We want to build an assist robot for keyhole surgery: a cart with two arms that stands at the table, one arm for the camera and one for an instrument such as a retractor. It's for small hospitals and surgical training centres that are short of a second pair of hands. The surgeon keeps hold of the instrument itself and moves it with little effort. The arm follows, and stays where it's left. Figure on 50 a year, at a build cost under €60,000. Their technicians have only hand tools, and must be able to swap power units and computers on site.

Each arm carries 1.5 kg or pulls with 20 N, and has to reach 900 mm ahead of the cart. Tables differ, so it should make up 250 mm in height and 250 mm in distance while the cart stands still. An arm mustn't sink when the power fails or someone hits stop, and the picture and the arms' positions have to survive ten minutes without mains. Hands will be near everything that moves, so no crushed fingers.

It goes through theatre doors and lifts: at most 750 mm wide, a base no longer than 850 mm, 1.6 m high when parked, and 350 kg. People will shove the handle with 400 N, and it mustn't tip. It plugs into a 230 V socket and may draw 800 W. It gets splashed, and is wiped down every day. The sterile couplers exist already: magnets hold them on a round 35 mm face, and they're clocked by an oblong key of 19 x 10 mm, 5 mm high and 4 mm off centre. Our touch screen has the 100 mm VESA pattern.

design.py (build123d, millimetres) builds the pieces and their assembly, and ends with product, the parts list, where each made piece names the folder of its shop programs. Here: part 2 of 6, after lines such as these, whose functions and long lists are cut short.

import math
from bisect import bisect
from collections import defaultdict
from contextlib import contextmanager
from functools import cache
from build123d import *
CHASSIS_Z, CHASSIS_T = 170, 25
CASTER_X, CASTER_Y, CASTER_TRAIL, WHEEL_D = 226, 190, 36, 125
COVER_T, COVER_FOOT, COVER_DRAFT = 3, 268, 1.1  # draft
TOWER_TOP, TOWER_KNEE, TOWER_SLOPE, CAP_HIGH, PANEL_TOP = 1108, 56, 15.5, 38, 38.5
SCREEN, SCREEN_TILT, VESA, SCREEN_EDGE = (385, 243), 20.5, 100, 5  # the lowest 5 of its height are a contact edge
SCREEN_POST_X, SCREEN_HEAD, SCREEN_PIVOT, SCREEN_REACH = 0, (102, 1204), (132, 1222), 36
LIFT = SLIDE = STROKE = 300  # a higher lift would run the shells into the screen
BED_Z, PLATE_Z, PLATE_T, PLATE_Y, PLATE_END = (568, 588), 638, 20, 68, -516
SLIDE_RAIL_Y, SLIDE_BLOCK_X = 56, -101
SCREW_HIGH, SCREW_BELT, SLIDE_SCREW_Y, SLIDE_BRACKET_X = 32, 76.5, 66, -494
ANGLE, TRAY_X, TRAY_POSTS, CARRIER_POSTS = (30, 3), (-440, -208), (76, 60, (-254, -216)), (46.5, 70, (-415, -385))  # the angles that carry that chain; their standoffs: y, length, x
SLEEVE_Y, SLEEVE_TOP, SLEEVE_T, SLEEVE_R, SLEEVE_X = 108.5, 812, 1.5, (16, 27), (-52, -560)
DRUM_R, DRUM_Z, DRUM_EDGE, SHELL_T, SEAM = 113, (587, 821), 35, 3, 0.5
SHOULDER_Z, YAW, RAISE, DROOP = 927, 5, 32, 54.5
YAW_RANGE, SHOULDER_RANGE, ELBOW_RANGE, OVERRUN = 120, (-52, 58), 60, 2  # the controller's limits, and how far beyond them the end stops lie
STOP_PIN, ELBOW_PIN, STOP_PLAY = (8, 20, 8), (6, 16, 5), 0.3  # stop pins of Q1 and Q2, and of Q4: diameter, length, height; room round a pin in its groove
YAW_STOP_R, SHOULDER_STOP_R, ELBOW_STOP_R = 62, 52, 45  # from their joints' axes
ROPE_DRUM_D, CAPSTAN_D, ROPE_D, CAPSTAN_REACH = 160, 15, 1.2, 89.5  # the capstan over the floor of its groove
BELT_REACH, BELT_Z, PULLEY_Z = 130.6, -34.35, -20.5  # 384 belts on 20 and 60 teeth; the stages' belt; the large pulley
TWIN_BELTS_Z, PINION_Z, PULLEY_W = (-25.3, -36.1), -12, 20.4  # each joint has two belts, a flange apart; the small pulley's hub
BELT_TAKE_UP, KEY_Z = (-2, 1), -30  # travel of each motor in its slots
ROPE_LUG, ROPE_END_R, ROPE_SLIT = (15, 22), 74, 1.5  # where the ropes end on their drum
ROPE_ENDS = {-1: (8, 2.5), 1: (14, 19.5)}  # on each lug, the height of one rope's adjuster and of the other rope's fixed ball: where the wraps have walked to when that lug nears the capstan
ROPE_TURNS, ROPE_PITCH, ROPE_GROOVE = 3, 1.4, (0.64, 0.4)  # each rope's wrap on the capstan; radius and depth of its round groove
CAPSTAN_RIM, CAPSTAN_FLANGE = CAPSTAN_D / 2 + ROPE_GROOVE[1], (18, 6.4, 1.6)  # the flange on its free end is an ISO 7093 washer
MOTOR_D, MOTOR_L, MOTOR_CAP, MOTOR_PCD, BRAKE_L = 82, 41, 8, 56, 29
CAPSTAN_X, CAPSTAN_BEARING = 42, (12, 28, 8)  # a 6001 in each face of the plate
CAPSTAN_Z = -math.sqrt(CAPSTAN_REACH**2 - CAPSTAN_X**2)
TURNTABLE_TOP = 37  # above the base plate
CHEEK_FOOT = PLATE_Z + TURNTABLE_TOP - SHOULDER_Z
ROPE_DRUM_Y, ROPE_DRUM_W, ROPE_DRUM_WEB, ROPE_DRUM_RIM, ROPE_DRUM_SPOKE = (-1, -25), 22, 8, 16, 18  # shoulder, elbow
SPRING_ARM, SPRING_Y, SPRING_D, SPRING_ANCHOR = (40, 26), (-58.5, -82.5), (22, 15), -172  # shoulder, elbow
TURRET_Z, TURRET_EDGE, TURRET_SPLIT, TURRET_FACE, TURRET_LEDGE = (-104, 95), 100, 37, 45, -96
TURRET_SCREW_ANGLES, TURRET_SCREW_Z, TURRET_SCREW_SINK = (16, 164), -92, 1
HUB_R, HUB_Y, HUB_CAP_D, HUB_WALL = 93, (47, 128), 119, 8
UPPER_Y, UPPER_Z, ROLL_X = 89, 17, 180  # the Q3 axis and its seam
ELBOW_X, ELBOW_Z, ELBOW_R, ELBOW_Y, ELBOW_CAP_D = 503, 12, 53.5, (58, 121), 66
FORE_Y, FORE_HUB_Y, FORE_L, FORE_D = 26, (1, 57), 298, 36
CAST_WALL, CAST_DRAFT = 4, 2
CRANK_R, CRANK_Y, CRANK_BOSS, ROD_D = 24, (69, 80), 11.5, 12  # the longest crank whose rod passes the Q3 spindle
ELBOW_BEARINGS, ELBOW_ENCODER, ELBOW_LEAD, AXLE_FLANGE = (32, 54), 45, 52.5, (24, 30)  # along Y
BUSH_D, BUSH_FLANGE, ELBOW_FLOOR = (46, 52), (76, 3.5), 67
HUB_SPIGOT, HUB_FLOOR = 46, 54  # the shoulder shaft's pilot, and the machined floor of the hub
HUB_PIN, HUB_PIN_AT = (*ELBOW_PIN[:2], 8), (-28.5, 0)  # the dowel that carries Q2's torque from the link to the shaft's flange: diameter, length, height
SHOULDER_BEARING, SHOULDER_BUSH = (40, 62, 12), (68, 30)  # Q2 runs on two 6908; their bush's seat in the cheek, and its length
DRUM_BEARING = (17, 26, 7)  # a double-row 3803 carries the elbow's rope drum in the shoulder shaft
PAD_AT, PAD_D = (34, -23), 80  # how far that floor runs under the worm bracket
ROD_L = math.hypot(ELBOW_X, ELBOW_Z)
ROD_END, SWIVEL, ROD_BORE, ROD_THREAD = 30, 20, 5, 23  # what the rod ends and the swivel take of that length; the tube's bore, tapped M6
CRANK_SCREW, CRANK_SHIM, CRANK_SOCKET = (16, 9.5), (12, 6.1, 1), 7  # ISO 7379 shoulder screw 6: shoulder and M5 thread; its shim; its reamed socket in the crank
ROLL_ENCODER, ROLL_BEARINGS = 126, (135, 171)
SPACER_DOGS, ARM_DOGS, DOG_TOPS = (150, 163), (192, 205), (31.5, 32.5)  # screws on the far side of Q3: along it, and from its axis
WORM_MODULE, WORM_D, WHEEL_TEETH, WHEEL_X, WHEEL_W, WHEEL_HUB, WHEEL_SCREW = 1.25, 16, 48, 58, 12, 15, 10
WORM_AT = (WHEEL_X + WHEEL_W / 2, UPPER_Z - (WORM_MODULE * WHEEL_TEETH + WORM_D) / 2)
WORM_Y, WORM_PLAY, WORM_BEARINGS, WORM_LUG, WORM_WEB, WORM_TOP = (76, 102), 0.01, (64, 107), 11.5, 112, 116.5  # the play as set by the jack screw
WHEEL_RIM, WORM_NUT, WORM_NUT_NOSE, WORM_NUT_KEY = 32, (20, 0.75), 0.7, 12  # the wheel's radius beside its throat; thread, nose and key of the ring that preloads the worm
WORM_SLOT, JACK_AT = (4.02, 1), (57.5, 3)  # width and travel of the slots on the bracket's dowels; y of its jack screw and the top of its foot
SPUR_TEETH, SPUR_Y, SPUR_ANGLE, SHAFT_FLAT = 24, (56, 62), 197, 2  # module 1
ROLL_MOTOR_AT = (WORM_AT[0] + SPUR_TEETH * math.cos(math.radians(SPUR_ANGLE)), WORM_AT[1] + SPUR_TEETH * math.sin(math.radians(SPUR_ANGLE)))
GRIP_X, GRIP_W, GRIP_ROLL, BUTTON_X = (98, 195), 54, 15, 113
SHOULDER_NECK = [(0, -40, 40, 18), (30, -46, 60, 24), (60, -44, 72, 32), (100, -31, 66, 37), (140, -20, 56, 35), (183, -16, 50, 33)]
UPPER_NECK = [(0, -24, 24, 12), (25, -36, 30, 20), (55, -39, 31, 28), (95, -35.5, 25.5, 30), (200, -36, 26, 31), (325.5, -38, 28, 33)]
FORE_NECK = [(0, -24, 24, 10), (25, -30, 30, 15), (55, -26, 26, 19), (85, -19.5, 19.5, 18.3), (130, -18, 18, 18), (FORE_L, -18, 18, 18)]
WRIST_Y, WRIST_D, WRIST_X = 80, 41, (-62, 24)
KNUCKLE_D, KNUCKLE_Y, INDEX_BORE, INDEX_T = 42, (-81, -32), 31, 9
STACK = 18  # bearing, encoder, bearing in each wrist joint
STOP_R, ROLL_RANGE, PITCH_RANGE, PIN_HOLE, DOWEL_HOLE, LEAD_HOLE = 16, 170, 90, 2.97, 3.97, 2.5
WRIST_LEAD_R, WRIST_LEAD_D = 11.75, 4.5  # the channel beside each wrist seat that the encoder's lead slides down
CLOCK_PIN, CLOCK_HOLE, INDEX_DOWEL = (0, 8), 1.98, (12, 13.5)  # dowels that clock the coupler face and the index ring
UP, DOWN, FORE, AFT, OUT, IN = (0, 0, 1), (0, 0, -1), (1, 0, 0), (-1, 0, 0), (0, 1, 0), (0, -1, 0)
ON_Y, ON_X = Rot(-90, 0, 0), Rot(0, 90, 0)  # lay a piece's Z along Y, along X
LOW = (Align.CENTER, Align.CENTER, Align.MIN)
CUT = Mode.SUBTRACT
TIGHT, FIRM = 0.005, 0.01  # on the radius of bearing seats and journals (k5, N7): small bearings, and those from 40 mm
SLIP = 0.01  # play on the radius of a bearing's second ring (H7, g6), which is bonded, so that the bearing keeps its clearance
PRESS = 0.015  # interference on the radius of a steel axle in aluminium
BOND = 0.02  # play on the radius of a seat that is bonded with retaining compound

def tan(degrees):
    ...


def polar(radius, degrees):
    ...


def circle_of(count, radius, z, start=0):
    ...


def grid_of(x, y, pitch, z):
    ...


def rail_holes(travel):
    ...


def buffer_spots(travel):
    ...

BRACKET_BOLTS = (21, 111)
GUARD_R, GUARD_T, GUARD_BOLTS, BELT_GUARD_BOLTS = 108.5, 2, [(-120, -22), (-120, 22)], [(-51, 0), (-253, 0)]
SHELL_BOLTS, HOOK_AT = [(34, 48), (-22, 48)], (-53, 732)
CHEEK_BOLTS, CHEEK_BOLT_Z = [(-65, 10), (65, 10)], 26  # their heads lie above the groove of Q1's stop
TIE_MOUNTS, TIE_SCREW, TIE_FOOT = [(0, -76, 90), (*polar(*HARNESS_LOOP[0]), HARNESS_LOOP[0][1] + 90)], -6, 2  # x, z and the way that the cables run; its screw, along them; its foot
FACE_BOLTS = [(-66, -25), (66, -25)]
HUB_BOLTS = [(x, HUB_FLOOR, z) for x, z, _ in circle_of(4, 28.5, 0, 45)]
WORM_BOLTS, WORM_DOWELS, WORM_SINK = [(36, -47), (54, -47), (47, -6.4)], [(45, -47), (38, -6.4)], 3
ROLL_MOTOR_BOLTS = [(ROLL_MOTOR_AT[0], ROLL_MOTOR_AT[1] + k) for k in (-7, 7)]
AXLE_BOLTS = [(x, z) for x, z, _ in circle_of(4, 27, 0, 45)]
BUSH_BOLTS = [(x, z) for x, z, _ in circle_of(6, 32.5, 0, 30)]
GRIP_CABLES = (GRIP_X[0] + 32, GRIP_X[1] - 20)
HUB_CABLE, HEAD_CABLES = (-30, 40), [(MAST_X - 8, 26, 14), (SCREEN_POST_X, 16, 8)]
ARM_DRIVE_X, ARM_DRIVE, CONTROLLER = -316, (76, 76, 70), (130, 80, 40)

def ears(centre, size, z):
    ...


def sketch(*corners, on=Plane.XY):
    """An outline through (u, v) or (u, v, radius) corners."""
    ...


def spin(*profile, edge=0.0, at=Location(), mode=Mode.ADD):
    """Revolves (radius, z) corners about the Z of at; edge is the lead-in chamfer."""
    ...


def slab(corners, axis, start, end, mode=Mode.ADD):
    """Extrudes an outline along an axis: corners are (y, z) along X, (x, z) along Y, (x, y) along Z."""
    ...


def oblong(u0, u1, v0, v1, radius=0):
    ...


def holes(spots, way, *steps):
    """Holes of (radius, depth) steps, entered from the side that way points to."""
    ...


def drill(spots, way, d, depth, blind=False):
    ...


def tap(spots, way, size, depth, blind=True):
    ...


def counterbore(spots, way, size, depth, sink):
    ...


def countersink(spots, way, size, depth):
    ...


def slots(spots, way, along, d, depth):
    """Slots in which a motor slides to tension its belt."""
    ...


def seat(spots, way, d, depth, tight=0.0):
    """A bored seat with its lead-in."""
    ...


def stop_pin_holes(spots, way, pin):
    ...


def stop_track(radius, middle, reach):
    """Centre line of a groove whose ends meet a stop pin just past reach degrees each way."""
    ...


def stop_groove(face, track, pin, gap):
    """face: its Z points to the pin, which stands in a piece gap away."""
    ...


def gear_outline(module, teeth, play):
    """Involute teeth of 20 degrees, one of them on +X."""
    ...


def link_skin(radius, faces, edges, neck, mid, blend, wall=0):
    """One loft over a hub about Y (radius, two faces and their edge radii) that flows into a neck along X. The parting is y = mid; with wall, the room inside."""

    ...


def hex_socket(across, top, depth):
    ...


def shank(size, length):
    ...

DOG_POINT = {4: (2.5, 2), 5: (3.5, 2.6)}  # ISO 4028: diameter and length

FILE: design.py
@cache
def make_caster_stem():
    top = CHASSIS_Z - CHASSIS_T
    with BuildPart() as stem:
        spin((0, top - 50), (10, top - 50), (10, top - 8), (20, top - 8), (20, top), (6, top), (6, top + 22), (0, top + 22))
    return stem.part


@cache
def make_caster_fork():
    top, x, z = CHASSIS_Z - CHASSIS_T - 8.1, CASTER_TRAIL, WHEEL_D / 2
    with BuildPart() as fork:
        slab([(x - 72, 9), (x - 66, 9), (x - 52, 32, 10), (x + 52, 32, 10), (x + 66, 9), (x + 72, 9), (x + 66, 32, 20), (x + 70, 80, 40), (x + 30, top, 40), (x - 58, top, 8), (x - 70, 70, 40), (x - 66, 32, 20)], "Y", -18, 18)
        drill([(0, 0, top)], UP, 20.1, 42)
        drill([(x, 18, z)], OUT, 12.1, 36)
    return fork.part


@cache
def make_caster_wheels():
    rim = WHEEL_D / 2
    half = [(6, 18.2), (20, 18.2), (20, 20), (rim - 4, 20), (rim, 24), (rim, 41), (rim - 4, 45), (rim - 11, 45), (rim - 12, 42), (rim - 15, 42), (rim - 16, 44), (0, 46)]
    with BuildPart() as wheels:
        spin(*half, *[(r, -z) for r, z in half[::-1]])
    return wheels.part


@cache
def make_screen():
    """Origin in the middle of the VESA face, Z out of the back, Y up."""
    wide, high = SCREEN[0] / 2, SCREEN[1] / 2
    with BuildPart() as screen:
        slab(oblong(-wide, wide, SCREEN_EDGE - high, high, 10), "Z", -41, -27)
        fillet(screen.edges().group_by(Axis.Z)[-1], 3)
        loft([sketch(*oblong(-130 + k, 130 - k, -92 + k, 88 - k, 26 - 0.8 * k), on=Plane.XY.offset(z)) for k, z in ((0, -27), (4, -26), (7, -23), (15, -5), (17.5, -1.5), (21, 0))], ruled=True)
        slab(oblong(-wide + 16, wide - 16, -high + 18, high - 18), "Z", -41, -40.6, CUT)  # the glass
        slab(oblong(-50, 58, -76, -60, 2), "Z", -14, 1, CUT)  # connector bay
        slab(oblong(-14, 20, -74, -62, 2), "Z", -14, -2)  # cable clip
        slab(oblong(-10, 16, -71, -65, 2), "Z", -10, -2, CUT)
        slab(oblong(-112, 112, 17.5, 18.5), "Z", -0.8, 1, CUT)  # seam of the rear cover
        slab(oblong(wide - 36, wide - 28, -89.5, -86.5), "Z", -31, -27, CUT)  # lock slot
        slab(oblong(58, 108, -68, 14, 2), "Z", -1, 1, CUT)  # cable door
        for x, y, long, tall in ((0, high - 9, 56, 7), (wide - 9, 0, 7, 56), (9 - wide, 0, 7, 56)):  # accessory ports
            slab(oblong(x - long, x + long, y - tall, y + tall, 5), "Z", -28, -20, CUT)
            drill([(x + k * (long > tall), y + k * (tall > long), -28) for k in (-42, 0, 42)], UP, 7, 4)
            drill([(x + k * (long > tall), y + k * (tall > long), -28) for k in (-51, 51)], UP, 3, 2)
            u, v = x - 18 * (long > tall), y + 18 * (tall > long)
            slab(oblong(u - long / 14 - 1, u + long / 14 + 1, v - tall / 14 - 1, v + tall / 14 + 1), "Z", -31, -28, CUT)
        for x in (-84, 84):  # speakers
            with Locations((x, 44, 0)), GridLocations(1, 3, 1, 5):
                Box(15, 1.4, 2, mode=CUT)
        drill([(x, -high + 13, -27) for x in range(-150, -89, 15)], UP, 7, 1)
        drill([(3, -55, 0), (98, -62, -1), (-98, -62, 0)], UP, 7, 3)
        drill(grid_of(0, 0, (VESA, VESA), 0), UP, 4, 8)  # VESA MIS-D 100
    return screen.part


@cache
def make_screen_edge():
    """Stops a rising stage that brings a hand against the screen's lower edge."""
    wide, high = SCREEN[0] / 2 - 8, SCREEN[1] / 2
    with BuildPart() as edge:
        slab([(-high, -41, 3), (SCREEN_EDGE - high, -41), (SCREEN_EDGE - high, -28), (-high, -28, 3)], "X", -wide, wide)
    return edge.part


@cache
def make_screen_post():
    with BuildPart() as post:
        spin((0, 40), (9, 40), (9, 6), (23, 6), (23, 0), (5, 0), *shank(10, 22))
    return post.part


@cache
def make_screen_arm():
    reach, top = SCREEN_HEAD[0] - SCREEN_POST_X, SCREEN_HEAD[1] - TOWER_TOP
    pivot = (SCREEN_PIVOT[0] - SCREEN_POST_X, SCREEN_PIVOT[1] - TOWER_TOP)
    with BuildPart() as arm:
        slab([(0, 32), (reach, top - 34), (reach, top - 3), (0, 56)], "Y", -18, 18)
        spin((0, 6), (24, 6), (24, 56), (0, 56), edge=1.5)
        spin((0, top - 34), (21, top - 34), (21, top - 0.5), (20.5, top), (21, top + 0.5), (21, top + 14), (0, top + 14), edge=1.5, at=Pos(reach, 0, 0))
        slab([(reach - 14, top + 10), (pivot[0], pivot[1] - 16), (pivot[0], pivot[1] + 17), (reach + 4, pivot[1] + 12), (reach - 14, top + 16)], "Y", -13, 13)
        spin((0, -13), (17.5, -13), (17.5, 13), (0, 13), at=Pos(pivot[0], 0, pivot[1]) * ON_Y)
        drill([(0, 0, 6)], DOWN, 18.05, 34.1)
        drill([(pivot[0], 13, pivot[1])], OUT, 8.05, 26)
    return arm.part


@cache
def make_screen_head():
    """Origin on the tilt axis; the X-shaped plate has the VESA 75 and 100 squares."""
    face, lift = -SCREEN_REACH, -5
    with BuildPart() as head:
        star = [c for k in range(4) for c in ((*polar(35, 90 * k), 45), (*polar(79, 90 * k + 39.5), 6), (*polar(79, 90 * k + 50.5), 6))]
        slab([(x, y + lift, r) for x, y, r in star], "Z", face, face + 3)
        slab(oblong(-31, 31, lift - 31, lift + 31, 3), "Z", face + 3, face + 7)
        for x in (-21, 13.05):
            slab([(lift - 27, face + 7), (lift + 29, face + 7), (13, 15, 12), (-11, 15, 12)], "X", x, x + 7.95)
        spin((0, -22), (8, -22), (8, -21), (4, -21), (4, 21), (8, 21), (8, 22), (0, 22), at=ON_X)
        drill([*grid_of(0, lift, (VESA, VESA), face + 3), *grid_of(0, lift, (75, 75), face + 3)], UP, 4.5, 3)
    return head.part


# ======== Motor module, used at Q1, Q2 and Q4; the mounting face is z = 0 ========
@cache
def make_motor_housing():
    with BuildPart() as housing:
        spin((9, -2), (15.98, -2), (15.98, 0), (MOTOR_D / 2, 0), (MOTOR_D / 2, MOTOR_L), (35.025, MOTOR_L), (35.025, 13.5), (33.2, 13.5), (33.2, 7), (11 - TIGHT, 7), (11 - TIGHT, 1), (9, 1), edge=0.4)
        tap(circle_of(4, MOTOR_PCD / 2, 0, 45), DOWN, 4, 7, blind=False)
        tap(circle_of(3, 38, MOTOR_L), UP, 3, 9)
        drill([(-MOTOR_D / 2 - 1, 0, 35)], AFT, 7, 9)  # leads
    return housing.part


@cache
def make_motor_cap():
    """Steel: the brake's disc runs on it."""
    with BuildPart() as cap:
        spin((11 - TIGHT, -1.5), (35, -1.5), (35, 0), (MOTOR_D / 2, 0), (MOTOR_D / 2, MOTOR_CAP), (9, MOTOR_CAP), (9, 4.5), (11 - TIGHT, 4.5), edge=0.4)
        drill(circle_of(3, 38, MOTOR_CAP), UP, 3.4, MOTOR_CAP)
        tap(circle_of(3, 24, MOTOR_CAP, 60), UP, 3, MOTOR_CAP + 1.5, blind=False)
    return cap.part


def keyseat(radius, z0, z1, width, depth):
    """On +X of a shaft along Z."""
    slab(oblong(-width / 2, width / 2, z0, z1, width / 2 - 0.01), "X", radius - depth, radius + 1, CUT)


@cache
def make_motor_shaft():
    with BuildPart() as shaft:
        spin((0, -41), (3.99, -41), (3.99, PINION_Z), (4.99, PINION_Z), (4.99, 0), (5 + TIGHT, 0), (5 + TIGHT, 7), (6.5, 7), (6.5, 10.5), (21.5, 10.5), (21.5, 13.5), (19.985, 13.5), (19.985, 31.5), (6.5, 31.5), (6.5, 34), (5 + TIGHT, 34), (5 + TIGHT, 45.5), (3.99, 45.5), (3.99, 60), (0, 60), edge=0.4)
        for z in (KEY_Z, MOTOR_L + MOTOR_CAP + 5):
            keyseat(4, z - 4.1, z + 4.1, 2, 1.2)
    return shaft.part


CAPSTAN_L = [ROPE_DRUM_W + 1 - y for y in ROPE_DRUM_Y]  # short, long
CAPSTAN_BAND = ROPE_DRUM_W + 1


def capstan_blank(length):
    neck, band = CAPSTAN_D / 2 - 0.2, length - CAPSTAN_BAND
    return [(0, -41), (4.99, -41), (4.99, -PLATE_T), (6 + TIGHT, -PLATE_T), (6 + TIGHT, 0), (neck, 0), (neck, band), (CAPSTAN_RIM, band), (CAPSTAN_RIM, length), (0, length)]


def capstan(length):
    """The ropes lie on the floor of a round right-hand groove, which keeps their turns apart."""
    radius, centre = ROPE_GROOVE[0], CAPSTAN_D / 2 + ROPE_GROOVE[0]
    left, floor, right = [(centre - x, 0, z) for x, z in (polar(radius, angle) for angle in (-80, 0, 80))]
    gap = Face(Wire([Edge.make_three_point_arc(left, floor, right), Edge.make_line(right, left)]))
    turn = Solid.sweep(gap, Wire([Edge.make_helix(ROPE_PITCH, ROPE_PITCH, CAPSTAN_RIM)]), is_frenet=True)
    with BuildPart() as shaft:
        spin(*capstan_blank(length), edge=0.3, at=Rot(0, 0, 90))
        keyseat(5, KEY_Z - 6.1, KEY_Z + 6.1, 3, 1.8)
        tap([(0, 0, length)], UP, 6, 11)
        for k in range(-2, math.ceil(CAPSTAN_BAND / ROPE_PITCH) + 1):
            add(Pos(0, 0, length - CAPSTAN_BAND + k * ROPE_PITCH) * turn, mode=CUT)
    return shaft.part


@cache
def make_short_capstan():
    return capstan(CAPSTAN_L[0])


@cache
def make_long_capstan():
    return capstan(CAPSTAN_L[1])


def motor_bolts(frame, z):
    return [(frame * Pos(BELT_REACH + x, y, z)).position for x, y, _ in circle_of(4, MOTOR_PCD / 2, 0, 45)]


def drive_holes(frame):
    """Seats of one capstan and its motor in a plate; frame: on the capstan's axis, Z to the drum's side, X to the motor."""
    top, along, axis = Plane(frame).z_dir, Plane(frame).x_dir, frame.position
    _, outside, width = CAPSTAN_BEARING
    drill([axis], top, outside - 4, PLATE_T)
    seat([axis], top, outside, width, TIGHT)
    seat([axis - top * PLATE_T], -top, outside, width, TIGHT)
    slots([axis + along * BELT_REACH], top, along, 32, PLATE_T)
    slots(motor_bolts(frame, 0), top, along, 5, PLATE_T)
    slots(motor_bolts(frame, -PLATE_T), -top, along, 10, MOTOR_SINK)


def rope_notches():
    """On -Y of a drum they leave two lugs, which hold the ends of both ropes."""
    (near, far), outside = ROPE_LUG, -ROPE_DRUM_D / 2 - 8
    return [oblong(x0, x1, outside, -floor, 3.05) for x0, x1, floor in ((-near, near, ROPE_END_R - 7), (far, 2.2 * far, ROPE_END_R - 5.2), (-2.2 * far, -far, ROPE_END_R - 5.2))]


def rope_ends(foot):
    """foot: where the ropes' band begins. Each end drops into its lug through a slit."""
    near, far = ROPE_LUG
    for notch in rope_notches():
        slab(notch, "Z", foot, foot + ROPE_DRUM_W + 2, CUT)
    for side, heights in ROPE_ENDS.items():
        tap([(side * far, -ROPE_END_R, foot + heights[0])], (side, 0, 0), 4, far - near, blind=False)
        for z in heights:
            slab(oblong(side * near, side * far, -ROPE_DRUM_D, ROPE_D / 2 - ROPE_END_R), "Z", foot + z - ROPE_SLIT / 2, foot + z + ROPE_SLIT / 2, CUT)


MOTOR_SINK, YAW_ROPE_Z, TURNTABLE_TURN = 6.5, 2, 70
BASE_DRIVE = Plane(origin=(-CAPSTAN_REACH, 0, PLATE_Z), x_dir=AFT, z_dir=UP).location
TURRET_DRIVES = [Plane(origin=(x, 0, CAPSTAN_Z), x_dir=DOWN, z_dir=IN).location for x in (CAPSTAN_X, -CAPSTAN_X)]
CABLE_GROOVE, CABLE_RISER = 152, 117  # its direction and length from the Q1 axis
# End stops. Q1: a pin in the base plate runs in a groove under the turntable. Q2: the spokes of its rope drum meet two pins in the cheek.
# Q4: a pin in the forearm runs in a groove in the upper arm, so that a push against the stop doesn't pass through the rod.
YAW_TRACK, YAW_TRACK_Z = stop_track(YAW_STOP_R, 180 + YAW - TURNTABLE_TURN, YAW_RANGE), 2
SPOKE_LEAD = math.degrees(math.asin((ROPE_DRUM_SPOKE + STOP_PIN[0]) / 2 / SHOULDER_STOP_R))  # from a spoke's middle to the pin that it touches
SHOULDER_STOPS = [polar(SHOULDER_STOP_R, RAISE + SHOULDER_RANGE[0] - OVERRUN - SPOKE_LEAD), polar(-SHOULDER_STOP_R, RAISE + SHOULDER_RANGE[1] + OVERRUN + SPOKE_LEAD)]
ELBOW_TRACK = stop_track(ELBOW_STOP_R, -RAISE - DROOP, ELBOW_RANGE)
TIE_FRAMES = [Plane(origin=(x, PLATE_T, z), x_dir=(polar(1, way)[0], 0, polar(1, way)[1]), z_dir=OUT).location for x, z, way in TIE_MOUNTS]


# ======== Arm base and turret ========
@cache
def make_base_plate():
    """Carries Q1 and is the moving beam of the slide."""
    under = PLATE_Z - PLATE_T
    with BuildPart() as plate:
        slab([(PLATE_END, -PLATE_Y, 6), (PLATE_Y, -PLATE_Y, PLATE_Y - 1), (PLATE_Y, PLATE_Y, PLATE_Y - 1), (PLATE_END, PLATE_Y, 6)], "Z", under, PLATE_Z)
        slab(oblong(-470, -385, -32, 32, 10), "Z", under, PLATE_Z, CUT)
        seat([(0, 0, PLATE_Z)], UP, 50, 14)
        with BuildSketch(Plane.XY.offset(PLATE_Z)):
            with Locations(polar(CABLE_RISER / 2, CABLE_GROOVE)):
                SlotCenterToCenter(CABLE_RISER, 17, rotation=CABLE_GROOVE)
        extrude(amount=-14, mode=CUT)
        drill(circle_of(4, 32, PLATE_Z), UP, 6.6, PLATE_T)
        drive_holes(BASE_DRIVE)
        stop_pin_holes([(-YAW_STOP_R, 0, PLATE_Z)], UP, STOP_PIN)
        through = {5: [(SLIDE_BLOCK_X - x, y) for x in rail_holes(SLIDE) for y in (-SLIDE_RAIL_Y, SLIDE_RAIL_Y)] + [(SLIDE_BLOCK_X - x, -SLIDE_RAIL_Y) for x in buffer_spots(SLIDE)],
                   6: [(SLIDE_BRACKET_X - PLATE_T / 2, SLIDE_SCREW_Y - y) for y in BRACKET_BOLTS],
                   4: [(x, side * y) for x, y in SHELL_BOLTS for side in (-1, 1)] + [ear[:2] for ear in ears((ARM_DRIVE_X, 0), ARM_DRIVE, 0)] + GUARD_BOLTS
                   + [(x, side * CARRIER_POSTS[0]) for x in CARRIER_POSTS[2] for side in (-1, 1)]}
        for size, spots in through.items():
            tap([(x, y, PLATE_Z) for x, y in spots], UP, size, PLATE_T, blind=False)
        tap([(x, y, under) for x, y in BELT_GUARD_BOLTS], DOWN, 4, 10)
    return plate.part


@cache
def make_belt_guard():
    """Covers the Q1 belt, which the slide brings into the open."""
    floor, far = PLATE_T - 43, -CAPSTAN_REACH - BELT_REACH
    with BuildPart() as guard:
        for x, y in BELT_GUARD_BOLTS:
            slab(oblong(min(x - 6, far), max(x + 6, far), -7, 7, 3), "Z", -3, 0)
        for wall, mode in ((1.6, Mode.ADD), (0, CUT)):
            half, rear = 31.5 + wall, far - 26 - wall
            slab([(rear, -half, 6 + wall), (half - CAPSTAN_REACH, -half, half - 1), (half - CAPSTAN_REACH, half, half - 1), (rear, half, 6 + wall)], "Z", floor - wall, 0, mode)
        drill([(x, y, 0) for x, y in BELT_GUARD_BOLTS], UP, 4.5, 3)
    return guard.part


@cache
def make_drum_floor():
    """With the drum guard it shuts the turret in."""
    with BuildPart() as floor:
        spin((45, 0), (GUARD_R, 0), (GUARD_R, 1), (45, 1))
        slab(oblong(GUARD_BOLTS[0][0] - 7, -90, -30, 30, 4), "Z", 0, 1)
        drill([(-CAPSTAN_REACH, 0, 1)], UP, 25, 1)
        drill([(-YAW_STOP_R, 0, 1)], UP, STOP_PIN[0] + 1, 1)
        drill([(x, y, 1) for x, y in GUARD_BOLTS], UP, 4.5, 1)
    return floor.part


@cache
def make_drum_guard():
    """The drum's rear wall, inside the sleeve; unscrewed, it turns round to the front and comes off."""
    high = SLEEVE_TOP - PLATE_Z - 1
    with BuildPart() as guard:
        slab(oblong(GUARD_BOLTS[0][0] - 7, -90, -30, 30, 4), "Z", 0, 5)
        spin((0, 0), (GUARD_R, 0), (GUARD_R, high), (0, high))
        drill([(0, 0, high)], UP, 2 * (GUARD_R - GUARD_T), high)
        slab(oblong(-25, 120, -120, 120), "Z", 0, high, CUT)
        drill([(x, y, 5) for x, y in GUARD_BOLTS], UP, 4.5, 5)
    return guard.part


@cache
def make_yaw_post():
    with BuildPart() as post:
        spin((21, -2), (24.98, -2), (24.98, 0), (43, 0), (43, 3), (40 + FIRM, 3), (40 + FIRM, 27), (21, 27), edge=0.5)
        drill(circle_of(4, 32, 27), UP, 6.6, 27)
    return post.part


@cache
def make_yaw_retainer():
    with BuildPart() as ring:
        spin((19, 25), (20.97, 25), (20.97, 27), (43, 27), (43, 29.5), (38, 29.5), (38, 36), (19, 36), edge=0.4)
        tap(circle_of(4, 32, 36), UP, 6, 9, blind=False)
    return ring.part


@cache
def make_turntable():
    """The rope drum of Q1."""
    with BuildPart() as table:
        spin((50 + SLIP, 2), (ROPE_DRUM_D / 2, 2), (ROPE_DRUM_D / 2, TURNTABLE_TOP), (50 + SLIP, TURNTABLE_TOP), (50 + SLIP, 17), (47, 17), (47, 13), (50 + SLIP, 13), edge=0.5)
        counterbore([(Rot(0, 0, -TURNTABLE_TURN) * Pos(x, y, 2)).position for x, y in CHEEK_BOLTS], DOWN, 8, TURNTABLE_TOP - 2, CHEEK_BOLT_Z - 2)
        stop_groove(Plane(origin=(0, 0, YAW_TRACK_Z), x_dir=FORE, z_dir=DOWN), [(x, -y) for x, y in YAW_TRACK], STOP_PIN, YAW_TRACK_Z)
        rope_ends(YAW_ROPE_Z)
    return table.part


@cache
def make_cheek():
    """Carries the shoulder bearings and both turret drives."""
    with BuildPart() as cheek:
        slab([(-76, CHEEK_FOOT, 2), (-15, CHEEK_FOOT), (-9, CHEEK_FOOT + 30, 8), (9, CHEEK_FOOT + 30, 8), (15, CHEEK_FOOT), (76, CHEEK_FOOT, 2), (80, -200, 60), (78, -18, 16), (26, 44, 38), (-26, 44, 38), (-78, -18, 16), (-80, -200, 60)], "Y", 0, PLATE_T)
        slab(oblong(-56, 56, -155, -105, 14), "Y", 0, PLATE_T, CUT)
        seat([(0, PLATE_T, 0)], OUT, SHOULDER_BUSH[0], PLATE_T)
        for frame in TURRET_DRIVES:
            drive_holes(frame)
        tap([(0, 0, SPRING_ANCHOR)], IN, 12, PLATE_T, blind=False)
        tap([(x, PLATE_T, z) for x, z in FACE_BOLTS], OUT, 4, PLATE_T, blind=False)
        tap([(x, y, CHEEK_FOOT) for x, y in CHEEK_BOLTS], DOWN, 8, 16)
        stop_pin_holes([(x, 0, z) for x, z in SHOULDER_STOPS], IN, STOP_PIN)
        tap([(frame * Pos(TIE_SCREW, 0, 0)).position for frame in TIE_FRAMES], OUT, 3, 8)
    return cheek.part

@cache
def make_shoulder_bush():
    (_, outside, width), (d, length) = SHOULDER_BEARING, SHOULDER_BUSH
    bore, land, rim = outside / 2 + SLIP, outside / 2 - 2, d / 2 - BOND
    with BuildPart() as bush:
        spin((bore, 0), (rim, 0), (rim, PLATE_T), (36, PLATE_T), (36, length), (bore, length), (bore, length - width), (land, length - width), (land, width), (bore, width), edge=0.5)
    return bush.part


@cache
def make_shoulder_shaft():
    with BuildPart() as shaft:
        spin((13 - TIGHT, -3), (20 + FIRM, -3), (20 + FIRM, 30), (22, 30), (22, 39), (35, 39), (35, HUB_Y[0]), (HUB_SPIGOT / 2 - 0.02, HUB_Y[0]), (HUB_SPIGOT / 2 - 0.02, 68), (20 - TIGHT, 68), (20 - TIGHT, 56), (17, 56), (17, 55), (11, 55), (11, DRUM_BEARING[2] - 3), (13 - TIGHT, DRUM_BEARING[2] - 3), edge=0.4)
        tap(circle_of(4, 16.5, -3, 45), DOWN, 4, 11)
        drill(circle_of(2, 16.5, -3, 90), DOWN, DOWEL_HOLE, 7, blind=True)
        tap([(x, z, HUB_Y[0]) for x, _, z in HUB_BOLTS], UP, 5, 8, blind=False)
        drill([(HUB_PIN_AT[0], -HUB_PIN_AT[1], HUB_Y[0])], UP, HUB_PIN[0] - 2 * PRESS, HUB_PIN[1] - HUB_PIN[2])
    return shaft.part


CRANK_END = [(7.49, CRANK_Y[0] - 1), (7.49, CRANK_Y[1]), (7.15, CRANK_Y[1]), (7.15, CRANK_Y[1] + 1.1), (7.49, CRANK_Y[1] + 1.1), (7.49, CRANK_Y[1] + 2.6)]  # DIN 471 15


@cache
def make_elbow_drive_shaft():
    """Runs inside the shoulder shaft, from the elbow's rope drum to the crank."""
    face = ROPE_DRUM_Y[1] - 2
    with BuildPart() as shaft:
        spin((0, face), (20, face), (20, face + 8), (9.5, face + 8), (9.5, -3), (8.5 + TIGHT, -3), (8.5 + TIGHT, CRANK_END[0][1]), *CRANK_END, (0, CRANK_END[-1][1]), edge=0.3)
        tap(circle_of(4, 16.5, face, 45), DOWN, 4, 8, blind=False)
        drill(circle_of(2, 16.5, face, 90), DOWN, DOWEL_HOLE, 8)
        keyseat(7.5, CRANK_Y[0] + 0.5, CRANK_Y[1] + 8, 5, 3)
    return shaft.part


@cache
def make_rope_drum():
    """Shoulder and elbow share it; the shoulder's spring post passes through a window of the other."""
    rim = ROPE_DRUM_D / 2
    with BuildPart() as drum:
        spin((20.02, 0), (rim, 0), (rim, ROPE_DRUM_W), (rim - ROPE_DRUM_RIM, ROPE_DRUM_W), (rim - ROPE_DRUM_RIM, ROPE_DRUM_WEB), (11.4, ROPE_DRUM_WEB), (11.4, 2), (20.02, 2), edge=0.5)
        with BuildSketch() as windows:
            Circle(62)
            Circle(31, mode=CUT)
            Rectangle(2 * rim, ROPE_DRUM_SPOKE, mode=CUT)
            fillet(windows.vertices(), 5.5)
        extrude(amount=ROPE_DRUM_WEB, mode=CUT)
        drill(circle_of(4, 16.5, ROPE_DRUM_WEB, 45), UP, 4.5, ROPE_DRUM_WEB)
        drill(circle_of(2, 16.5, ROPE_DRUM_WEB, 90), UP, 4, ROPE_DRUM_WEB)
        tap([(x, 0, ROPE_DRUM_WEB) for x in SPRING_ARM], UP, 8, ROPE_DRUM_WEB, blind=False)
        rope_ends(0)
    return drum.part


@cache
def make_crank():
    """One at the shoulder and one at the elbow."""
    with BuildPart() as crank:
        with BuildSketch(Plane.XY.offset(CRANK_Y[0])):
            lean = math.degrees(math.acos(7 / CRANK_R))
            (ax, ay), (bx, by) = polar(14, lean), polar(7, lean)
            with BuildLine():
                ThreePointArc((ax, ay), (-14, 0), (ax, -ay))
                Line((ax, -ay), (CRANK_R + bx, -by))
                ThreePointArc((CRANK_R + bx, -by), (CRANK_R + 7, 0), (CRANK_R + bx, by))
                Line((CRANK_R + bx, by), (ax, ay))
            make_face()
        extrude(amount=CRANK_Y[1] - CRANK_Y[0])
        with Locations((CRANK_R, 0, CRANK_Y[1])):
            Cylinder(5.5, UPPER_Y - 4.5 - CRANK_Y[1], align=LOW)
        with Locations((0, 0, CRANK_Y[0] - 1)):  # bears on the inner ring
            Cylinder(CRANK_BOSS, 1, align=LOW)
        seat([(0, 0, CRANK_Y[0] - 1)], DOWN, 15, CRANK_Y[1] - CRANK_Y[0] + 1)
        slab(oblong(0, 9.8, -2.5, 2.5), "Z", CRANK_Y[0] - 1, CRANK_Y[1], CUT)
        holes([(CRANK_R, 0, UPPER_Y - 4.5)], UP, (3.3, 0), (3, 0.3), (3, CRANK_SOCKET), (2.5, CRANK_SOCKET + 0.5 * tan(20)))
        tap([(CRANK_R, 0, UPPER_Y - 4.5)], UP, 5, UPPER_Y - 4.5 - CRANK_Y[0], blind=False)
    return crank.part


ROD_TUBE = ROD_L - 2 * ROD_END - SWIVEL


@cache
def make_push_rod():
    """A thick steel tube; the rod end's stud and the swivel screw into it up to their shoulders."""
    with BuildPart() as rod:
        spin((ROD_BORE / 2, 0), (ROD_D / 2, 0), (ROD_D / 2, ROD_TUBE), (ROD_BORE / 2, ROD_TUBE))
        for z, way in ((0, DOWN), (ROD_TUBE, UP)):
            tap([(0, 0, z)], way, 6, ROD_THREAD, blind=False)
    return rod.part


def turret_radius(z):
    return DRUM_R - (z - TURRET_Z[0]) * tan(COVER_DRAFT)


@cache
def turret_dome(wall, foot=TURRET_Z[0]):
    top = TURRET_Z[1] - wall
    with BuildPart() as dome:
        revolve(sketch((0, foot), (turret_radius(foot) - wall, foot), (turret_radius(top) - wall, top, TURRET_EDGE - wall), (0, top), on=Plane.XZ), Axis.Z)
    return dome.part


def turret_screws():
    """Place on the dome, and the way out."""
    return [((*polar(turret_radius(TURRET_SCREW_Z) + 0.1, angle), TURRET_SCREW_Z), (*polar(1, angle), 0)) for angle in TURRET_SCREW_ANGLES]


def turret_skin(wall):
    face, ledge, dome = TURRET_FACE - wall, TURRET_LEDGE - wall, turret_dome(wall, TURRET_Z[0] - wall)
    with BuildPart() as skin:
        add(dome)
        slab([(face, 120), (face, ledge, 34 + wall), (130, ledge), (130, 120)], "X", -130, 130, CUT)
        rim = [e for e in skin.edges() if e.center().Y > face - 0.1 and e.center().Z > ledge - 0.1 and e.geom_type != GeomType.LINE or abs(e.center().Y - face) < 0.1 and abs(e.center().X) > 90]
        fillet(rim, 6 - wall)
        spin((0, face), (HUB_R + 1 + wall, face), (HUB_R + 1 + wall, 130), (0, 130), at=ON_Y, mode=CUT)
    return skin.part


@cache
def make_turret_dome():
    outside, inside = turret_dome(0), turret_dome(SHELL_T, TURRET_Z[0] - 8)
    with BuildPart() as dome:
        add(outside)
        add(inside, mode=CUT)
        slab(oblong(-130, 130, TURRET_SPLIT - SEAM, 130), "Z", -130, 130, CUT)
        for spot, way in turret_screws():
            holes([spot], way, (3.25, 0), (3.25, TURRET_SCREW_SINK), (1.6, TURRET_SCREW_SINK), (1.6, SHELL_T + 1))
    return dome.part


@cache
def make_turret_face():
    outside, inside, lug = turret_skin(0), turret_skin(SHELL_T), (TURRET_SCREW_Z - 5, TURRET_SCREW_Z + 5)
    with BuildPart() as face:
        add(outside)
        add(inside, mode=CUT)
        slab(oblong(-130, 130, -130, TURRET_SPLIT), "Z", -130, 130, CUT)
        for x, z in FACE_BOLTS:
            spin((0, PLATE_T), (6, PLATE_T), (6, TURRET_FACE - 1), (0, TURRET_FACE - 1), at=Pos(x, 0, z) * ON_Y)
        for side, (spot, way) in zip((1, -1), turret_screws()):  # lugs for the dome
            with BuildSketch(Plane.XY.offset(lug[0])):
                Circle(turret_radius(lug[1]) - SHELL_T - 0.2)
                with Locations((side * 103, TURRET_SPLIT - 3.5)):
                    Rectangle(16, 19, mode=Mode.INTERSECT)
            extrude(amount=lug[1] - lug[0])
            slab(oblong(side * 95, side * 103.2, TURRET_SPLIT, TURRET_SPLIT + 6), "Z", *lug)
            drill([spot], way, 2.3, 13)
        drill([(0, TURRET_FACE, 0)], OUT, 118, 2 * SHELL_T)
        counterbore([(x, TURRET_FACE, z) for x, z in FACE_BOLTS], OUT, 4, TURRET_FACE - PLATE_T, 5)
    return face.part


# ======== Cast links ========
@cache
def shoulder_skin(wall=0):
    return link_skin(HUB_R, (HUB_Y[0] - 25, HUB_Y[1]), (22, 33), SHOULDER_NECK, UPPER_Y, 16, wall)


def hub_fillet(radius, floor, way):
    """Rounds a core where the hub's wall meets its floor; way: along Y, from the floor into the room."""
    revolve(sketch((radius - 8, floor - way), (radius + 6, floor - way), (radius + 6, floor + 5 * way), (radius + 0.6, floor + 5 * way), (radius + 0.6, floor, 4), (radius - 8, floor)), Axis.Y, mode=CUT)


def neck_seat(radius, start, end, at):
    """Narrows a core on a slant to a plain round from start on, which is bored afterwards."""
    spin((radius, start), (radius + 24, start - 24), (radius + 40, start - 24), (radius + 40, end), (radius, end), at=at * ON_X, mode=CUT)
    spin((0, start), (radius, start), (radius, end), (0, end), at=at * ON_X)


@cache
def shoulder_room():
    """What the core leaves hollow."""
    room = shoulder_skin(CAST_WALL)
    with BuildPart() as core:
        add(room)
        slab(oblong(-120, 200, HUB_Y[0] + HUB_WALL, 150), "Z", -120, 120, Mode.INTERSECT)
        hub_fillet(HUB_R - CAST_WALL - 1.2, HUB_Y[0] + HUB_WALL, 1)
        neck_seat(23.5, ROLL_ENCODER - 4, ROLL_X + 8, Pos(0, UPPER_Y, UPPER_Z))
        extrude(hub_floor(PAD_D - 2), 2, dir=OUT, mode=CUT)  # stock for the cutter
    return core.part


def hub_floor(d):
    """The machined floor under the shaft's screws and the worm bracket."""
    with BuildSketch(Plane.XZ.offset(-HUB_FLOOR)) as floor:
        Circle(d / 2 + 2)
        SlotCenterPoint((PAD_AT[0] / 2, PAD_AT[1] / 2), PAD_AT, d)
    return floor.sketch


CAP_STEP, CAP_LEAD_IN = 1.5, (0.4, 30)  # the step that a cap lies on; depth and angle of the lead-in for its O-ring


def cap_seat(face, way, d):
    bore, step, (deep, angle) = d / 2 - CAP_STEP, 3 + CAP_STEP, CAP_LEAD_IN
    holes([(0, face + 3 * way[1], 0)], way, (d / 2 + 0.3, 0), (d / 2 + 0.3, step), (bore + deep * tan(angle), step), (bore, step + deep), (bore, 16))


@cache
def make_shoulder_link():
    skin, room = shoulder_skin(), shoulder_room()
    with BuildPart() as link:
        add(skin)
        add(room, mode=CUT)
        slab(oblong(-120, ROLL_X, HUB_Y[0], 150), "Z", -120, 120, Mode.INTERSECT)
        cap_seat(HUB_Y[1], OUT, HUB_CAP_D)
        seat([(ROLL_X, UPPER_Y, UPPER_Z)], FORE, 52, ROLL_X - ROLL_BEARINGS[0], -SLIP)
        drill([(ROLL_X, UPPER_Y, UPPER_Z)], FORE, 50, ROLL_X - ROLL_ENCODER)
        extrude(hub_floor(PAD_D), 3, dir=OUT, mode=CUT)
        seat([(0, HUB_Y[0], 0)], IN, HUB_SPIGOT, HUB_WALL + 1)
        drill([(x, HUB_Y[0], z) for x, _, z in HUB_BOLTS], IN, 5.5, HUB_WALL + 1)
        drill([(HUB_PIN_AT[0], HUB_Y[0], HUB_PIN_AT[1])], IN, HUB_PIN[0], HUB_WALL + 1)
        drill([(HUB_CABLE[0], HUB_Y[0], HUB_CABLE[1])], IN, 14, HUB_WALL + 1)
        counterbore([(x, HUB_Y[0], z) for x, z in WORM_BOLTS], IN, 5, HUB_WALL + 1, WORM_SINK)
        drill([(x, HUB_Y[0], z) for x, z in WORM_DOWELS], IN, DOWEL_HOLE, HUB_WALL + 1)
        tap([(x, UPPER_Y - 38, UPPER_Z) for x in SPACER_DOGS], IN, 5, 14, blind=False)
    return link.part


UPPER_L, UPPER_OFFSET = ELBOW_X - ROLL_X - 0.5, ELBOW_Z - UPPER_Z  # the upper arm is built from the elbow back


@cache
def upper_skin(wall=0):
    return link_skin(ELBOW_R, (ELBOW_Y[0] - 18, ELBOW_Y[1]), (15, 19), UPPER_NECK, UPPER_Y, 12, wall)


@cache
def upper_room():
    room = upper_skin(CAST_WALL - 0.5)
    with BuildPart() as core:
        add(room)
        slab(oblong(-70, 400, ELBOW_FLOOR, 150), "Z", -70, 70, Mode.INTERSECT)
        hub_fillet(ELBOW_R - CAST_WALL - 0.3, ELBOW_FLOOR, 1)
        neck_seat(25, UPPER_L - 40, UPPER_L + 8, Pos(0, UPPER_Y, UPPER_OFFSET))
    return core.part


@cache
def make_upper_arm():
    skin, room = upper_skin(), upper_room()
    with BuildPart() as link:
        add(skin)
        add(room, mode=CUT)
        slab([(-70, ELBOW_Y[0]), (70, ELBOW_Y[0]), (90, 40), (UPPER_L, 40), (UPPER_L, 150), (-70, 150)], "Z", -70, 70, Mode.INTERSECT)
        cap_seat(ELBOW_Y[1], OUT, ELBOW_CAP_D)
        drill([(0, ELBOW_Y[0], 0)], IN, *BUSH_FLANGE)
        seat([(0, ELBOW_Y[0] + BUSH_FLANGE[1], 0)], IN, BUSH_D[1], 7)
        tap([(x, ELBOW_Y[0] + BUSH_FLANGE[1], z) for x, z in BUSH_BOLTS], IN, 4, 7, blind=False)
        stop_groove(Plane.XZ.offset(-ELBOW_Y[0]), ELBOW_TRACK, ELBOW_PIN, ELBOW_Y[0] - FORE_HUB_Y[1])
        seat([(UPPER_L, UPPER_Y, UPPER_OFFSET)], FORE, 54, 36)
        tap([(ELBOW_X - x, UPPER_Y - 36, UPPER_OFFSET) for x in ARM_DOGS], IN, 5, 11, blind=False)
    return link.part


@cache
def fore_skin(wall=0):
    return link_skin(ELBOW_R, (FORE_HUB_Y[0], FORE_HUB_Y[1] + 18), (19, 15), FORE_NECK, FORE_Y, 12, wall)


@cache
def knuckle():
    low, high, rim = KNUCKLE_Y[0] + WRIST_Y, KNUCKLE_Y[1] + WRIST_Y + 5, KNUCKLE_D / 2
    with BuildPart() as barrel:
        corners = (0, low), (rim - (FORE_Y - low) * tan(1.2), low, 3), (rim, FORE_Y), (rim - (high - FORE_Y) * tan(1.2), high), (0, high)
        revolve(sketch(*corners), Axis.Y)
    return Pos(FORE_L, 0, 0) * barrel.part


@cache
def fore_room():
    room = fore_skin(CAST_WALL - 0.5)
    with BuildPart() as core:
        add(room)
        slab(oblong(-70, FORE_L - 26, -10, FORE_HUB_Y[1] - 5), "Z", -70, 70, Mode.INTERSECT)
        hub_fillet(ELBOW_R - CAST_WALL - 0.4, FORE_HUB_Y[1] - 5, -1)
        revolve(sketch((0, AXLE_FLANGE[1] - 2), (34, AXLE_FLANGE[1] - 2, 2), (35, FORE_HUB_Y[1] - 4.6, 3), (40, FORE_HUB_Y[1] - 4.6), (40, 60), (0, 60)), Axis.Y, mode=CUT)
        slab(oblong(FORE_HUB_Y[1] - ELBOW_PIN[1], 60, -7.5, 7.5, 3), "X", -60, -30, CUT)  # a rib for the stop pin
        fillet(core.edges(Select.NEW), 2)
        spin((0, FORE_L - 30), (7.5, FORE_L - 30), (7.5, FORE_L), (0, FORE_L), at=Pos(0, FORE_Y - 2, 0) * ON_X)
        spin((0, 6), (10, 6), (10, 60), (0, 60), at=Pos(FORE_L, 0, 0) * ON_Y)
    return core.part


def stack_frame(mouth, way, lead):
    """On the mouth of a wrist seat: Z out of it, X toward the lead's channel, -Y toward the dog screw."""
    return Plane(origin=mouth, x_dir=lead, z_dir=way).location


def wrist_seat(frame, channel):
    """Takes an axle with its bearings, spacer and encoder."""
    plane = Plane(frame)
    seat([plane.origin], plane.z_dir, 24, STACK, -SLIP)
    drill([plane.from_local_coords((WRIST_LEAD_R, 0, 0))], plane.z_dir, WRIST_LEAD_D, channel)
    tap([plane.from_local_coords((0, -22, -STACK / 2))], -plane.y_dir, 4, 12, blind=False)


@cache
def make_forearm():
    skin, barrel, room = fore_skin(), knuckle(), fore_room()
    face = KNUCKLE_Y[1] + WRIST_Y
    with BuildPart() as link:
        add(skin)
        add(barrel)
        add(room, mode=CUT)
        slab(oblong(-70, 100, FORE_HUB_Y[1], 100), "Z", -70, 70, CUT)
        cap_seat(FORE_HUB_Y[0], IN, ELBOW_CAP_D)
        drill([(0, AXLE_FLANGE[1] - 12, 0)], IN, 62, 12)
        holes([(0, FORE_HUB_Y[1], 0)], OUT, (BUSH_D[1] / 2 + 1, 0), (BUSH_D[1] / 2 + 1, 7), (BUSH_D[0] / 2 + 0.5, 7), (BUSH_D[0] / 2 + 0.5, 32))
        tap([(x, AXLE_FLANGE[1], z) for x, z in AXLE_BOLTS], IN, 4, 12)
        stop_pin_holes([(-ELBOW_STOP_R, FORE_HUB_Y[1], 0)], OUT, ELBOW_PIN)
        spin((INDEX_BORE / 2 - BOND, face), (25, face), (25, face + 6), (0, face + 6), (0, face + 3), (INDEX_BORE / 2 - BOND, face + 3), at=Pos(FORE_L, 0, 0) * ON_Y, mode=CUT)
        wrist_seat(stack_frame((FORE_L, face + 3, 0), OUT, AFT), STACK + 4)
        drill([(FORE_L + INDEX_DOWEL[0], face, -INDEX_DOWEL[1])], OUT, PIN_HOLE, 5, blind=True)
        drill([(x, FORE_Y, FORE_D / 2 + 2) for x in GRIP_CABLES], UP, 10, 9)  # cables of the wrist board
    return link.part


CAP_GROOVE = (-3, -1.5)  # for a 1 mm O-ring, squeezed by a fifth


def joint_cap(d):
    with BuildPart() as cap:
        spin((0, 0), (d / 2, 0), (d / 2, -1.5), (d / 2 - 1.6, -1.5), (d / 2 - 1.6, -5), (d / 2 - 4, -5), (d / 2 - 4, -2.5), (0, -2.5), edge=0.4)
        spin(*[corner[:2] for corner in oblong(d / 2 - 2.3, d / 2 - 1, *CAP_GROOVE)], mode=CUT)
    return cap.part


@cache
def make_shoulder_cap():
    return joint_cap(HUB_CAP_D)


@cache
def make_elbow_cap():
    return joint_cap(ELBOW_CAP_D)


# ======== Q3: spindle and worm drive ========
@cache
def make_roll_spindle():
    """Its bore widens toward the elbow, where the rod runs further off the axis."""
    shoulder, end, ring = ROLL_BEARINGS[1] + 7, ROLL_X + 35, ROLL_BEARINGS[0]
    with BuildPart() as spindle:
        spin((17, WHEEL_X - WHEEL_HUB), (19 - BOND, WHEEL_X - WHEEL_HUB), (19 - BOND, WHEEL_X + WHEEL_W), (19.6, WHEEL_X + WHEEL_W), (19.6, ROLL_ENCODER - 1), (20 + TIGHT, ROLL_ENCODER - 1),
             (20 + TIGHT, ring - 1.6), (19.4, ring - 1.6), (19.4, ring), (20 + TIGHT, ring), (20 + TIGHT, shoulder), (21.8, shoulder), (21.8, ROLL_X + 0.5), (27 - BOND, ROLL_X + 0.5), (27 - BOND, end),
             (23, end), (23, ROLL_X + 6), (18.2, ROLL_X + 6), (18.2, ring + 7), (17, ring + 7), edge=0.4)
        drill([(0, 20, WHEEL_X - WHEEL_SCREW)], OUT, DOG_POINT[5][0], 5)
        drill([(0, -27, x) for x in ARM_DOGS], IN, DOG_POINT[5][0], 5)
    return spindle.part


@cache
def make_roll_spacer():
    """Lies between the outer rings; its two dog screws take the push of the rod."""
    with BuildPart() as spacer:
        spin(*[corner[:2] for corner in oblong(22.5, 25.95, ROLL_BEARINGS[0] + 7, ROLL_BEARINGS[1])], edge=0.3)
        drill([(0, -26, x) for x in SPACER_DOGS], IN, DOG_POINT[5][0], 5)
    return spacer.part


WORM_LEAD = math.pi * WORM_MODULE


def wheel_section(across):
    """The teeth that roll with the worm's thread in the plane that lies so far off the wheel's middle; one of them on +X."""
    pitch, reach, clear = WORM_MODULE * WHEEL_TEETH / 2, (WORM_MODULE * WHEEL_TEETH + WORM_D) / 2, 0.25 * WORM_MODULE
    deepest = math.sqrt((WORM_TIP + clear) ** 2 - across**2)
    tip = min(WHEEL_RIM, reach - math.sqrt((WORM_ROOT + clear) ** 2 - across**2))

    def touched(depth, side):
        """Radius and angle at which the worm's flank, depth from its axis, touches the wheel."""
        radius = math.hypot(depth, across)
        along = WORM_MODULE / 2 * math.atan2(across, depth) + side * (WORM_LEAD / 4 + (radius - WORM_D / 2) * tan(20))
        contact = (WORM_D / 2 - depth) / (side * tan(20) * depth / radius - WORM_MODULE / 2 * across / radius**2)
        return math.hypot(reach - depth, contact), math.degrees(math.atan2(contact, reach - depth) - (contact - along) / pitch)

    flanks = []
    for side in (-1, 1):
        last = next(depth for depth in (deepest - k / 500 for k in range(2500)) if touched(depth, side)[0] >= tip)
        flank = [touched(deepest + (last - deepest) * k / 4, side) for k in range(5)]
        flanks.append([(reach - deepest - 0.05, flank[0][1]), *flank])
    edges, step = [], 360 / WHEEL_TEETH
    for k in range(WHEEL_TEETH):
        rising, falling, after = ([Vector(*polar(r, a + j * step), WHEEL_W / 2 + across) for r, a in flank] for j, flank in ((k, flanks[0]), (k, flanks[1][::-1]), (k + 1, flanks[0])))
        edges += [Edge.make_line(*rising[:2]), Edge.make_spline(rising[1:], parameters=list(range(5))), Edge.make_line(rising[-1], falling[0]),
                  Edge.make_spline(falling[:-1], parameters=list(range(5))), Edge.make_line(*falling[-2:]), Edge.make_line(falling[-1], after[0])]
    return Wire(edges)


@cache
def make_worm_wheel():
    """Throated, so that it bears on the worm along a line: 235 MPa at 12 N m and 300 at 20 (DIN 3996), where its bronze takes 425."""
    with BuildPart() as wheel:
        add(Solid.make_loft([wheel_section(WHEEL_W * k / 6) for k in range(-3, 4)]))
        spin((0, -WHEEL_HUB), (24.5, -WHEEL_HUB), (24.5, 0), (0, 0))
        spin((0, -WHEEL_HUB), (19.4, -WHEEL_HUB), (19, 0.4 - WHEEL_HUB), (19, WHEEL_W - 0.4), (19.4, WHEEL_W), (0, WHEEL_W), mode=CUT)
        tap([(0, 25, -WHEEL_SCREW)], OUT, 5, 8, blind=False)
    return wheel.part


WORM_ROOT, WORM_TIP = WORM_D / 2 - 1.25 * WORM_MODULE, WORM_D / 2 + WORM_MODULE
WORM_GAP = WORM_LEAD / 2 + WORM_PLAY - 2.5 * WORM_MODULE * tan(20)  # at the root

WORM_END, WORM_JOURNAL = WORM_BEARINGS[1] + 6, 4.003
WORM_RUN_OUT = 3  # the thread ends in a chamfer, and so in no feather edge
WORM_BLANK = [(0, SPUR_Y[0]), (2.5, SPUR_Y[0]), (2.5, SPUR_Y[1]), (WORM_JOURNAL, SPUR_Y[1]), (WORM_JOURNAL, 70), (5, 70), (5, WORM_Y[0]), (WORM_TIP - WORM_RUN_OUT, WORM_Y[0]), (WORM_TIP, WORM_Y[0] + WORM_RUN_OUT),
              (WORM_TIP, WORM_Y[1] - WORM_RUN_OUT), (WORM_TIP - WORM_RUN_OUT, WORM_Y[1]), (5, WORM_Y[1]), (5, WORM_BEARINGS[1]), (WORM_JOURNAL, WORM_BEARINGS[1]), (WORM_JOURNAL, WORM_END), (0, WORM_END)]


@cache
def make_worm():
    """Right-hand, one start; a gap lies on +X at the wheel's middle."""
    start, mouth = UPPER_Y - 4 * WORM_LEAD, WORM_GAP / 2 + (WORM_TIP + 0.2 - WORM_ROOT) * tan(20)
    gap = Face(Wire.make_polygon([(WORM_ROOT, 0, -WORM_GAP / 2), (WORM_TIP + 0.2, 0, -mouth), (WORM_TIP + 0.2, 0, mouth), (WORM_ROOT, 0, WORM_GAP / 2)]))
    turn = Solid.sweep(gap, Wire([Edge.make_helix(WORM_LEAD, WORM_LEAD, WORM_D / 2)]), is_frenet=True)
    with BuildPart() as worm:
        spin(*WORM_BLANK, edge=0.3, at=Rot(0, 0, 90))
        for k in range(8):
            add(Pos(0, 0, start + k * WORM_LEAD) * turn, mode=CUT)
    return worm.part


@cache
def make_spur_gear():
    with BuildPart() as gear:
        extrude(gear_outline(1, SPUR_TEETH, 0.08), SPUR_Y[1] - SPUR_Y[0], dir=UP)
        drill([(0, 0, 0)], DOWN, 4.97, SPUR_Y[1] - SPUR_Y[0])
    return gear.part


@cache
def make_motor_pinion():
    """Its bore takes the flat of the gear motor's shaft."""
    with BuildPart() as pinion:
        extrude(gear_outline(1, SPUR_TEETH, 0.08), SPUR_Y[1] - SPUR_Y[0], dir=UP)
        with BuildSketch():
            Circle(2.51)
            split(bisect_by=Plane.YZ.offset(SHAFT_FLAT + 0.02), keep=Keep.BOTTOM)
        extrude(amount=SPUR_Y[1] - SPUR_Y[0], mode=CUT)
    return pinion.part


@cache
def make_worm_bracket():
    """Stands on two feet, one on each side of the spur gears, so that the worm's thrust can't tip it. A jack screw slides it on its dowels until the mesh has no play; then it is screwed down."""
    (wx, wz), (mx, mz), (low, high), r, (nut, pitch) = WORM_AT, ROLL_MOTOR_AT, WORM_BEARINGS, WORM_LUG, WORM_NUT
    lug, thread = [(31, -52, 4), (60, -52, 4), (wx + r, wz - 6, 12), (wx + r, wz + r, r)], WORM_TOP - WORM_END - 0.5
    with BuildPart() as bracket:
        slab([*lug, (31, wz + r)], "Y", low - 1, low + 6)
        slab([*lug, (wx - r, wz + r, r - 0.1), (wx - r, -42, 6.5), (31, -42)], "Y", HUB_FLOOR, WORM_WEB)
        spin((0, WORM_WEB), (r - 0.1, WORM_WEB), (r - 0.1, WORM_TOP), (0, WORM_TOP), at=Pos(wx, 0, wz) * ON_Y)
        for y0, y1 in ((HUB_FLOOR, low - 1), (low + 6, high)):
            slab(oblong(y0, y1, -42, 0), "X", 20, 90, CUT)
        slab([(31, -14), (52, -14, 4), (52, JACK_AT[1], 4), (31, JACK_AT[1], 4)], "Y", HUB_FLOOR, low - 1)
        drill([(wx, WORM_TOP, wz)], OUT, 19 + 2 * SLIP, WORM_TOP - low)
        holes([(wx, WORM_TOP, wz)], OUT, (nut / 2, 0), (nut / 2, thread), ((nut - pitch) / 2, thread), ((nut - pitch) / 2, thread + 2 * pitch))
        drill([(wx, low - 1, wz)], IN, 16, 2)
        drill([(mx, low - 1, mz)], IN, 9, 7)
        counterbore([(x, low - 1, z) for x, z in ROLL_MOTOR_BOLTS], IN, 2, 7, 2.5)
        tap([(x, HUB_FLOOR, z) for x, z in WORM_BOLTS[:2]], IN, 5, 10)
        tap([(x, HUB_FLOOR, z) for x, z in WORM_BOLTS[2:]], IN, 5, low - 1 - HUB_FLOOR, blind=False)
        with BuildSketch(Plane.XZ.offset(-HUB_FLOOR)):
            with Locations(*WORM_DOWELS):
                SlotCenterToCenter(WORM_SLOT[1], WORM_SLOT[0], rotation=90)
        extrude(amount=-6.5, mode=CUT)
        tap([(WORM_DOWELS[1][0], *JACK_AT)], UP, 3, JACK_AT[1] - WORM_DOWELS[1][1], blind=False)
    return bracket.part


WORM_NUT_L = WORM_TOP - WORM_END
WORM_NUT_BLANK = [(WORM_NUT_KEY / 2, 0), (9.4, 0), (9.4, WORM_NUT_NOSE), (WORM_NUT[0] / 2, WORM_NUT_NOSE), (WORM_NUT[0] / 2, WORM_NUT_L), (WORM_NUT_KEY / 2, WORM_NUT_L)]


@cache
def make_worm_nut():
    """Screwed down on the outer ring, it preloads both bearings with 250 N and takes the worm's thrust; set with threadlocker."""
    with BuildPart() as nut:
        spin(*WORM_NUT_BLANK)
        hex_socket(WORM_NUT_KEY, WORM_NUT_L, WORM_NUT_L)
    return nut.part


# ======== Elbow ========
@cache
def make_elbow_bush():
    """Screwed to the upper arm; it reaches into the forearm's hub, so that the bearings lie 23 apart."""
    (far, near), (small, large), face = ELBOW_BEARINGS, (d / 2 for d in BUSH_D), ELBOW_Y[0]
    rim, back = BUSH_FLANGE[0] / 2 - 0.2, face + BUSH_FLANGE[1]
    with BuildPart() as bush:
        spin((21 + SLIP, far), (small, far), (small, near - 3), (large, near - 3), (large, face), (rim, face), (rim, back), (large - 0.02, back), (large - 0.02, near + 14),
             (23.5 - TIGHT, near + 14), (23.5 - TIGHT, near), (19, near), (19, far + 12), (21 + SLIP, far + 12), edge=0.4)
        countersink([(x, z, face) for x, z in BUSH_BOLTS], DOWN, 4, BUSH_FLANGE[1])
    return bush.part


@cache
def make_elbow_axle():
    (y0, y1), far = AXLE_FLANGE, ELBOW_BEARINGS[0]
    with BuildPart() as axle:
        spin((3.5, y0), (30.97, y0), (30.97, y1), (12.5, y1), (12.5, far), (10 + TIGHT, far), (10 + TIGHT, far + 12), (10 - SLIP, far + 12), (10 - SLIP, CRANK_END[0][1]), *CRANK_END, (3.5, CRANK_END[-1][1]), edge=0.3)
        drill([(x, z, y1) for x, z in AXLE_BOLTS], UP, 4.5, y1 - y0)
        drill([(-11, 0, ELBOW_LEAD)], AFT, LEAD_HOLE, 9)
        keyseat(7.5, CRANK_Y[0] + 0.5, CRANK_Y[1] + 8, 5, 3)
    return axle.part


# ======== Control grip on the forearm; X along it, the origin on the forearm's axis ========
GRIP_ROOF, GRIP_SEAM_Y, GRIP_HOLLOW = GRIP_W / 2 + 6, 15, (13, 5.8)  # the ridge; the seam and the finger hollow on each side of it
GRIP_GAP, GRIP_GASKET = 0.4, 0.5  # between the halves, and the gasket that they squeeze
WRIST_BOARD, WRIST_BOARD_Z = (72, 14), 21.5
WRIST_BOARD_X, BUTTON_PLUG = BUTTON_X + WRIST_BOARD[0] / 2 - 7, BUTTON_X + 10


@cache
def grip():
    half, (x0, x1) = GRIP_W / 2, GRIP_X
    with BuildPart() as body:
        slab(oblong(-half, half, -half, half, 19), "X", x0, x1)
        fillet(body.edges().filter_by(Axis.X, reverse=True), 5)
        loft([sketch(*oblong(x0 + 3 + k, x1 - 8 - k, k - 13, 13 - k, 12.5 - k), on=Plane.XY.offset(z)) for k, z in ((0, half - 6), (0.5, half + 1), (1.8, half + 4.5), (3.5, GRIP_ROOF))])
        drill([(x1, 0, 0)], FORE, FORE_D + 0.02, x1 - x0)
        holes([(x0, 0, 0)], AFT, (19.6, 0), (18.3, 30))
        holes([(x1, 0, 0)], FORE, (20.5, 0), (20.5, 3))
        slab(oblong(x0 + 5, x1 - 12, -7.5, 7.5, 2), "Z", 0, WRIST_BOARD_Z + 1.6, CUT)  # room for the board
        slab(oblong(x0 + 7, x1 - 14, -6, 6, 2), "Z", 0, GRIP_ROOF - 4, CUT)
        drill([(BUTTON_X, 0, GRIP_ROOF + 1)], UP, 14.6, 10)
    return body.part
